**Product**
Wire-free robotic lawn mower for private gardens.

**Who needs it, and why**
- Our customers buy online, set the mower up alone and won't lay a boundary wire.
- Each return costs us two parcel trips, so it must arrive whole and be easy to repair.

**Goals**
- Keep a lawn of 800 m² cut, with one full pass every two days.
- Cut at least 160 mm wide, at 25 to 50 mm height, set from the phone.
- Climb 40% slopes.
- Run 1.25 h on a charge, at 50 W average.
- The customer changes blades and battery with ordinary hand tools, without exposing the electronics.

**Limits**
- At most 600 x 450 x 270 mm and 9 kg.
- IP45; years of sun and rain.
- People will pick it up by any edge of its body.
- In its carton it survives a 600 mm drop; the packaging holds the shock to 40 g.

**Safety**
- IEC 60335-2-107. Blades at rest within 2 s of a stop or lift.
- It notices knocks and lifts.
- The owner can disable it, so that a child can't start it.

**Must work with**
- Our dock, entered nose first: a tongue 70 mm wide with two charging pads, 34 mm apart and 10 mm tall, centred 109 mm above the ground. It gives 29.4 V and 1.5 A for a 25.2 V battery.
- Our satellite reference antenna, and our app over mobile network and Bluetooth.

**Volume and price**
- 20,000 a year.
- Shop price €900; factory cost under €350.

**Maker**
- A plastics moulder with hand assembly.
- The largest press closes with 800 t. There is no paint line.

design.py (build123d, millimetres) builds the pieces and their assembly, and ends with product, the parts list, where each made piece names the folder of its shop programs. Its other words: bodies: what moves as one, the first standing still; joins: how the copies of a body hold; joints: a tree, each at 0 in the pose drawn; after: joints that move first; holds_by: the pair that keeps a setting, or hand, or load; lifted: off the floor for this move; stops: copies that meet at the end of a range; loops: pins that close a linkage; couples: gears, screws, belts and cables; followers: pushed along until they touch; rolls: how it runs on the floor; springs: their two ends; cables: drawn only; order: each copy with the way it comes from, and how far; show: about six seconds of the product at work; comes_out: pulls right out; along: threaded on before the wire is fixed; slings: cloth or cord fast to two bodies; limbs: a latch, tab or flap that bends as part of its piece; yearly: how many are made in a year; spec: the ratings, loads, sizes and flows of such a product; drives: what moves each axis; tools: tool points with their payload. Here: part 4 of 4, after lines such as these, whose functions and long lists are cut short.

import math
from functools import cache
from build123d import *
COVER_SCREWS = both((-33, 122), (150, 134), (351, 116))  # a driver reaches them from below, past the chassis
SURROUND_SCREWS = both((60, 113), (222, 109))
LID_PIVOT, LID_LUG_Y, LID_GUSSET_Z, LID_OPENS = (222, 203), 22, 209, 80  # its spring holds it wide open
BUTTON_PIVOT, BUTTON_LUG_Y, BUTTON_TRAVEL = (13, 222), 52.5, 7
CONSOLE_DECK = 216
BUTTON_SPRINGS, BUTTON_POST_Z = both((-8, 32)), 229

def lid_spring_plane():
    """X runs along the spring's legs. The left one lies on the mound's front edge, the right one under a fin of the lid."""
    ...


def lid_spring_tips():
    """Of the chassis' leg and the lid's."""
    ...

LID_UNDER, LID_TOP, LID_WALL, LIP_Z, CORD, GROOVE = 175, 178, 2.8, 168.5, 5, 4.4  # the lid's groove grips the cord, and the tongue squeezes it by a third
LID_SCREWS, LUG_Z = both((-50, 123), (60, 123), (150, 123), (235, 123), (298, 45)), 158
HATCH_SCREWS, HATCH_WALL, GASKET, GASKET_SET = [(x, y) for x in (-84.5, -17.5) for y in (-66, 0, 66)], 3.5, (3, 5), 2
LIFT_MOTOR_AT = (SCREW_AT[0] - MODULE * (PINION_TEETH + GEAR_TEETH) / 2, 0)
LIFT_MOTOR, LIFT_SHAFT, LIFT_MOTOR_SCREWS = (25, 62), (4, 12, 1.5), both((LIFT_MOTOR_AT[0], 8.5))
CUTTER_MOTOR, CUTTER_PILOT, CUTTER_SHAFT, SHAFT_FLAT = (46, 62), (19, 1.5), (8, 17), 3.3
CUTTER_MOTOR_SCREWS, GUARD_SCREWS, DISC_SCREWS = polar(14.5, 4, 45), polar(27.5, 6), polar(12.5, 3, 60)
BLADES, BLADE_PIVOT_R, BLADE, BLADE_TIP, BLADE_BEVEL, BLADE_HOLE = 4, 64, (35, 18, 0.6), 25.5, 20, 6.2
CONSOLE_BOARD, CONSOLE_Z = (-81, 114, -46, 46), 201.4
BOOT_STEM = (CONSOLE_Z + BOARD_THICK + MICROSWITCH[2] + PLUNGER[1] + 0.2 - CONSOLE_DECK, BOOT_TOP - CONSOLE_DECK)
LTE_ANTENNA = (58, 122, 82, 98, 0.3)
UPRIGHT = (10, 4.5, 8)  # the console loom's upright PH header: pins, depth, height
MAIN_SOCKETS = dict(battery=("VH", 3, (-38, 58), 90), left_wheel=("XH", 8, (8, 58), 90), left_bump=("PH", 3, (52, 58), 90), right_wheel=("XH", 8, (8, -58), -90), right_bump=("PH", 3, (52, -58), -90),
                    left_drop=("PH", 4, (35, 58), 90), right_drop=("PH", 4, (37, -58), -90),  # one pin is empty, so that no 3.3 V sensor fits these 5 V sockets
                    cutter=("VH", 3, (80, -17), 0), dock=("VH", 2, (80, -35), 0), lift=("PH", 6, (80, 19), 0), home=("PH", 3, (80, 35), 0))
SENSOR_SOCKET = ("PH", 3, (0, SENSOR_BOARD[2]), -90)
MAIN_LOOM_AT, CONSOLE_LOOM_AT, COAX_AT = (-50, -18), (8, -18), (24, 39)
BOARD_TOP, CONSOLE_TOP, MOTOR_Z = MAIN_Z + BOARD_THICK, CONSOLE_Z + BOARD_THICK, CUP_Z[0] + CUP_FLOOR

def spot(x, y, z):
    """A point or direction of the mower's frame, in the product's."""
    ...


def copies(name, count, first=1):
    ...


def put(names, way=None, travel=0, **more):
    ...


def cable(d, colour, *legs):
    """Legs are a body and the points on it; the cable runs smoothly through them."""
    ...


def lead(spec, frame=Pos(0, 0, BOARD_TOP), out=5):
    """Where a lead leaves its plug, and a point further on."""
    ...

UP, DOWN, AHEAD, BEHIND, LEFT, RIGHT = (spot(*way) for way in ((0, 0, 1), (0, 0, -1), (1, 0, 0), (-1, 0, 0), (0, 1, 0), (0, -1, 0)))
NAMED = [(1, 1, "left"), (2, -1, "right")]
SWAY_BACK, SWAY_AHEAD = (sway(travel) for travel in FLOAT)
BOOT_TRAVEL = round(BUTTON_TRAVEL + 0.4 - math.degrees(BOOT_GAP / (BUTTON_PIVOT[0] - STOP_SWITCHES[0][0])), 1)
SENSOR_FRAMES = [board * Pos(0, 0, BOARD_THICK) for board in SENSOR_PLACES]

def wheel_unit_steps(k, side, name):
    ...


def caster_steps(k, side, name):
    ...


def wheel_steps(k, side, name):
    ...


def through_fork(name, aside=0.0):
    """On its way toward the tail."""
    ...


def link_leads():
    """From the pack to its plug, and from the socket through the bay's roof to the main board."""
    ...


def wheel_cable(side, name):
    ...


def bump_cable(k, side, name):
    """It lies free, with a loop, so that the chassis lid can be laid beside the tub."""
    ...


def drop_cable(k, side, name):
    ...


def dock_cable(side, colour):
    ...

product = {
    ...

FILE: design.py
    "rolls": {"along": AHEAD, "wheels": [*[[f"{name} wheel", f"Drive wheel-{k}"] for k, _, name in NAMED], *[[f"{name} caster", *copies("Caster half", 2, 2 * k - 1)] for k, _, name in NAMED]]},
    "slings": [["Bellows-1", "chassis", "carriage"]],  # a rubber bellows, which unfolds but never comes taut
    "limbs": [{"name": f"{name} boot", "of": f"Switch boot-{k}", "box": [[-4, -4, BOOT_STEM[0] - 1], [4, 4, BOOT_STEM[1] + 1]], "at": spot(BUTTON_PIVOT[0], 0, BUTTON_PIVOT[1]), "axis": RIGHT,
               "range": [0, BOOT_TRAVEL]} for k, _, name in NAMED],
    "followers": [{"joint": f"{name} {part}", "between": between, "toward": -1} for k, _, name in NAMED
                  for part, between in (("boot", [f"{name} boot", "Stop button-1"]), ("plunger", [f"Switch plunger-{k}", f"{name} boot"]))],
    "springs": [
        *[{"copy": f"Button spring-{k}", "from": ["chassis", spot(*p, CONSOLE_DECK)], "to": ["stop button", spot(*p, BUTTON_POST_Z)]} for k, p in enumerate(BUTTON_SPRINGS, 1)],
        {"copy": "Lid spring-1", **{end: [body, spot(*lid_spring_plane().from_local_coords(tip))] for end, body, tip in zip(("from", "to"), ("chassis", "console lid"), lid_spring_tips())}},
    ],
    # Rails. VBAT 25.2 V (29.4 V charged), 10 A fuse: the battery, by its three-core lead and the connector in the bay to J1.
    # VSYS 25.2 V, 8 A peak: from VBAT through the main switch, whose gate current runs through the safety key's reed switch. The start key turns it on and the controller holds it;
    # with the key out, or switched off, the pack gives 25 uA.
    # Dock 29.4 V 1.5 A, 3 A fuse: over the two contacts, by the brown and black leads to J5, a diode and the charge switch; the contacts are dead off the dock.
    # The dock also feeds the logic, and a resistor round the charge switch wakes a pack that has cut itself off.
    # VM 25.2 V, 7.5 A peak: from VSYS through a second switch, which needs both the controller and a latch. Either stop switch or a broken stop wire clears the latch, and only the start key sets it.
    # The controller reads VM back, and opens the main switch if this one sticks. With it open, 50 mA at most reach VM through a resistor: enough for the drivers to brake, too little to turn a motor.
    # +5V 2 A: step-down converter on VSYS or the dock, for Hall sensors, drop switches and the console. +3V3 0.5 A: regulators on +5V, for controllers, inertial sensor and receiver. +3V8 0.8 A: for the modem.
    # Brushless motors: a driver each on VM, 8 A peak, whose three phase currents the controller reads and limits. Wheels 1.5 A, with Hall sensors, by the eight-core leads to J2 and J3.
    # Cutter 2.6 A, 4.5 A peak, by its looped lead to J4; its rotor is found from phase currents and voltages. At a stop, lift or tilt it brakes with 3 A back into the pack, and stands in 0.6 s.
    # Lift motor and encoder: H-bridge on VM, 0.9 A at most, by the six-core lead to J6. There are no brakes: at rest the drivers short the windings, and the lead screw locks itself.
    # Bump sensors: analogue inputs by J7 and J8. Home sensor: J9. Drop switches: J11 and J12; a dropped caster or a broken wire counts as a lift.
    # Stop switches (two channels, closed at rest), reed switch, keys, lamps, buzzer, rain pins, receiver, modem and Bluetooth: console board, by the ten-core loom to J10.
    "cables": [
        *link_leads(),
        *[wheel_cable(side, name) for _, side, name in NAMED],
        *[route(*row) for route in (bump_cable, drop_cable) for row in NAMED],
        dock_cable(1, "brown"), dock_cable(-1, "black"),
        cable(4, "black", ("carriage", (198, -8, MOTOR_Z + CUTTER_MOTOR[1]), (198, -9, 178), (198, -14, 190), (199, -26, 195), (199, -38, 190), (199, -44, 178)),
              ("chassis", (199, -52, 140), (186, -66, 125), *through_fork("cutter"), (130, -60, 133), (108, -26, 155), *lead(MAIN_SOCKETS["cutter"])[::-1])),
        cable(4, "grey", ("chassis", (LIFT_MOTOR_AT[0], LIFT_MOTOR[0] / 2 - 1, 126), (LIFT_MOTOR_AT[0], 18, 126), (111, 28, 130), (111, 32, 139), (108, 28.5, 149), (98, 21, 154.5), *lead(MAIN_SOCKETS["lift"])[::-1])),
        cable(3.5, "grey", ("chassis", *lead(SENSOR_SOCKET, SENSOR_FRAMES[2]), (160, 40, 199), (134, 37, 199), (110, 40, 190), (100, 38, 166), *lead(MAIN_SOCKETS["home"])[::-1])),
        cable(4, "grey", ("chassis", (*MAIN_LOOM_AT, BOARD_TOP + UPRIGHT[2]), (*MAIN_LOOM_AT, 166), (-52, 0, 182), (-40, 28, 184), (10, 36, 182), (56, 30, 178), (70, 4, 176), (54, -18, 172), (22, -18, 173),
                                   (*CONSOLE_LOOM_AT, 186), (*CONSOLE_LOOM_AT, CONSOLE_Z - UPRIGHT[2]))),
        cable(1.2, "black", ("chassis", (LTE_ANTENNA[0] + 6, LTE_ANTENNA[2] + 4, LID_UNDER - 1), (62, 76, 173), (56, 58, 172), (40, 53, 190), (COAX_AT[0], 50, 205), (*COAX_AT, CONSOLE_TOP + 2))),
    ],
    "order": [
        put("Tub-1"), put(copies("Grommet", 2), AHEAD, 10),
        *[step for row in NAMED for step in wheel_unit_steps(*row)],
        put(copies("Rail", 2), UP, 80),
        {"group": "cutter unit", "steps": [
            put("Motor cup-1"), put(copies("Bush", 2), DOWN, 20), put("Lift nut-1", BEHIND, 25), put([*copies("Bush", 2, 3), "Home magnet-1"], UP, 20), put("Motor O-ring-1", UP, 105),
            put(["Cutter motor-1", "Cutter motor shaft-1"], UP, 120), put(copies("Cutter motor screw", 4), DOWN, 30), put("Cutter hub-1", DOWN, 30), put("Hub screw-1", DOWN, 20),
            put("Set screw-1", AHEAD, 35), put("Lead screw-1", UP, 80)]},
        put("@cutter unit", UP, 135),
        {"group": "lift drive", "steps": [
            put("Bridge-1"), put(["Lift motor-1", "Lift motor shaft-1"], DOWN, 20), put(copies("Lift motor screw", 2), UP, 20), put("Pinion-1", UP, 15)]},
        put("@lift drive", UP, 80), put(copies("Bridge screw", 2), UP, 25), put("Lift gear-1", UP, 18), put("Gear clip-1", BEHIND, 12),
        *[{"group": f"sensor {k}", "steps": [put(f"Sensor board-{k}"), put(f"Sensor socket-{k + 3}", DOWN if k == 3 else UP, 10)]} for k in (1, 2, 3)],
        put("@sensor 3", UP, 20), put(copies("Sensor screw", 2, 5), UP, 20),
        {"group": "main board", "steps": [
            put("Main board-1"), put([*copies("Power socket", 2), "Dock socket-1", *copies("Wheel socket", 2), "Lift socket-1", *copies("Drop socket", 2), *copies("Sensor socket", 3), "Console socket-1"], UP, 15)]},
        put("@main board", UP, 50), put(copies("Main board screw", 4), UP, 40),
        put("Bellows-1", DOWN, 50), put("Clamp ring-1", DOWN, 50), put(copies("Ring screw", 6), DOWN, 50),
        {"group": "caster beam", "steps": [
            put("Caster beam-1"), *[put([f"Swivel bearing outer-{k}", f"Swivel bearing inner-{k}"], (UP, DOWN)[k % 2], 20) for k in range(1, 5)],
            put(copies("Charging contact", 2), UP, 60), put(copies("Ring terminal", 2), UP, 60), put(copies("Contact screw", 2), UP, 65)]},
        put("@caster beam", DOWN, 100), put(copies("Beam screw", 4), DOWN, 60), put("Guard-1", DOWN, 40), put(copies("Guard screw", len(GUARD_SCREWS)), DOWN, 45),
        {"group": "console board", "steps": [put("Console board-1"), put(["GNSS antenna-1", *copies("Rain contact", 2)], UP, 15), put("Console socket-2", DOWN, 15),
                                             *[put([f"Stop switch-{k}", f"Switch plunger-{k}"], UP, 15) for k in (1, 2)]]},
        {"group": "key", "steps": [put("Safety key-1"), put("Key magnet-1", DOWN, 10)]},
        {"group": "upper chassis", "steps": [
            put("Chassis lid-1"), put([*copies("Rain pin", 2), *copies("Switch boot", 2), "Vent-1", "Keypad film-1"], UP, 20), put("LTE antenna-1", DOWN, 15), put("@console board", DOWN, 50), put(copies("Console screw", 6), DOWN, 50),
            put(["@sensor 1"], DOWN, 20), put(["@sensor 2"], DOWN, 20), put(copies("Sensor screw", 4), DOWN, 20), put(copies("Button spring", 2), UP, 20), put("Stop button-1", UP, 30),
            put("Button pin-1", LEFT, 20), put("Button pin-2", RIGHT, 20), put("@key", UP, 20), put("Lid spring-1", UP, 20), put("Console lid-1", path=[spot(2.2, 0, 0), spot(0, 0, 45)]),
            put("Lid pin-1", LEFT, 65), put("Seal cord-1", DOWN, 15)]},
        put("@upper chassis", UP, 50), put(copies("Lid screw", len(LID_SCREWS)), UP, 30),
        put("Rear panel-1", BEHIND, 70), put(copies("Panel top screw", 2), UP, 30), put(copies("Panel foot screw", 2), DOWN, 30),
        *[step for k in range(1, 5) for step in ({"group": f"post {k}", "steps": [put(f"Post head-{k}"), put(f"Shell post-{k}", DOWN, 15)]}, put(f"@post {k}", UP, 30))],
        put(copies("Post cap", 4), UP, 65), put(copies("Cap screw", 8), UP, 65),
        *[put([f"Post pin-{k}", f"Post pin-{k + 2}"], way, 40) for k, way in ((1, LEFT), (2, RIGHT))],
        put("Battery pad-2", DOWN, 85), put("Battery connector-1", DOWN, 45), put("Battery-1", DOWN, 85),
        {"group": "hatch", "steps": [put("Hatch-1"), put(["Battery pad-1", "Hatch gasket-1"], UP, 10)]}, put("@hatch", DOWN, 20), put(copies("Hatch screw", len(HATCH_SCREWS)), DOWN, 25),
        *[step for row in NAMED for step in caster_steps(*row) + wheel_steps(*row)],
        {"group": "disc", "steps": [put("Cutting disc-1"), put(copies("Blade insert", BLADES), UP, 15), put(copies("Blade", BLADES), DOWN, 10), put(copies("Blade screw", BLADES), DOWN, 20)]},
        put("@disc", DOWN, 30), put(copies("Disc screw", 3), DOWN, 30),
        {"group": "shell", "steps": [
            put("Shell-1"), put(copies("Bump magnet", 2), UP, 30), put("Bezel-1", AHEAD, 25), put("Surround-1", UP, 45), put(copies("Cover screw", len(SURROUND_SCREWS), len(COVER_SCREWS) + 1), DOWN, 25)]},
        put("@shell", UP, 210), put(copies("Post screw", 4), UP, 30), put("Cover-1", UP, 140), put(copies("Cover screw", len(COVER_SCREWS)), DOWN, 200),
    ],
    "show": [
        {"move": {"height": -30, "cutter": 720}, "seconds": 1},
        {"move": {"roll": 700, "cutter": 4320}, "seconds": 2, "steady": True},
        {"move": {"post 1": -SWAY_BACK, "cutter": 4680}, "seconds": 0.2},
        {"move": {"post 1": 0, "roll": 580, "left swivel": 180, "right swivel": -180, "cutter": 5400}, "seconds": 0.8},
        {"move": {"roll": 450, "height": 0, "cutter": 5760}, "seconds": 0.8},
        {"move": {"stop button": BUTTON_TRAVEL}, "seconds": 0.2}, {"move": {"console lid": LID_OPENS}, "seconds": 0.4}, {"move": {"safety key": 20}, "seconds": 0.2}, {"move": {"safety key": 0}, "seconds": 0.2},
        {"move": {"console lid": 0}, "seconds": 0.4}, {"move": {"stop button": 0}, "seconds": 0.2},
    ],
    "spec": {"size": [405, 545, 245], "grams": 8100, "volts": 25.2, "watts": 50, "ip": 45, "run_hours": 1.25,
             "loads": [{"joint": f"{name} wheel", "newton_metres": 4.5} for *_, name in NAMED] + [{"joint": "cutter", "newton_metres": 0.3}]},
}
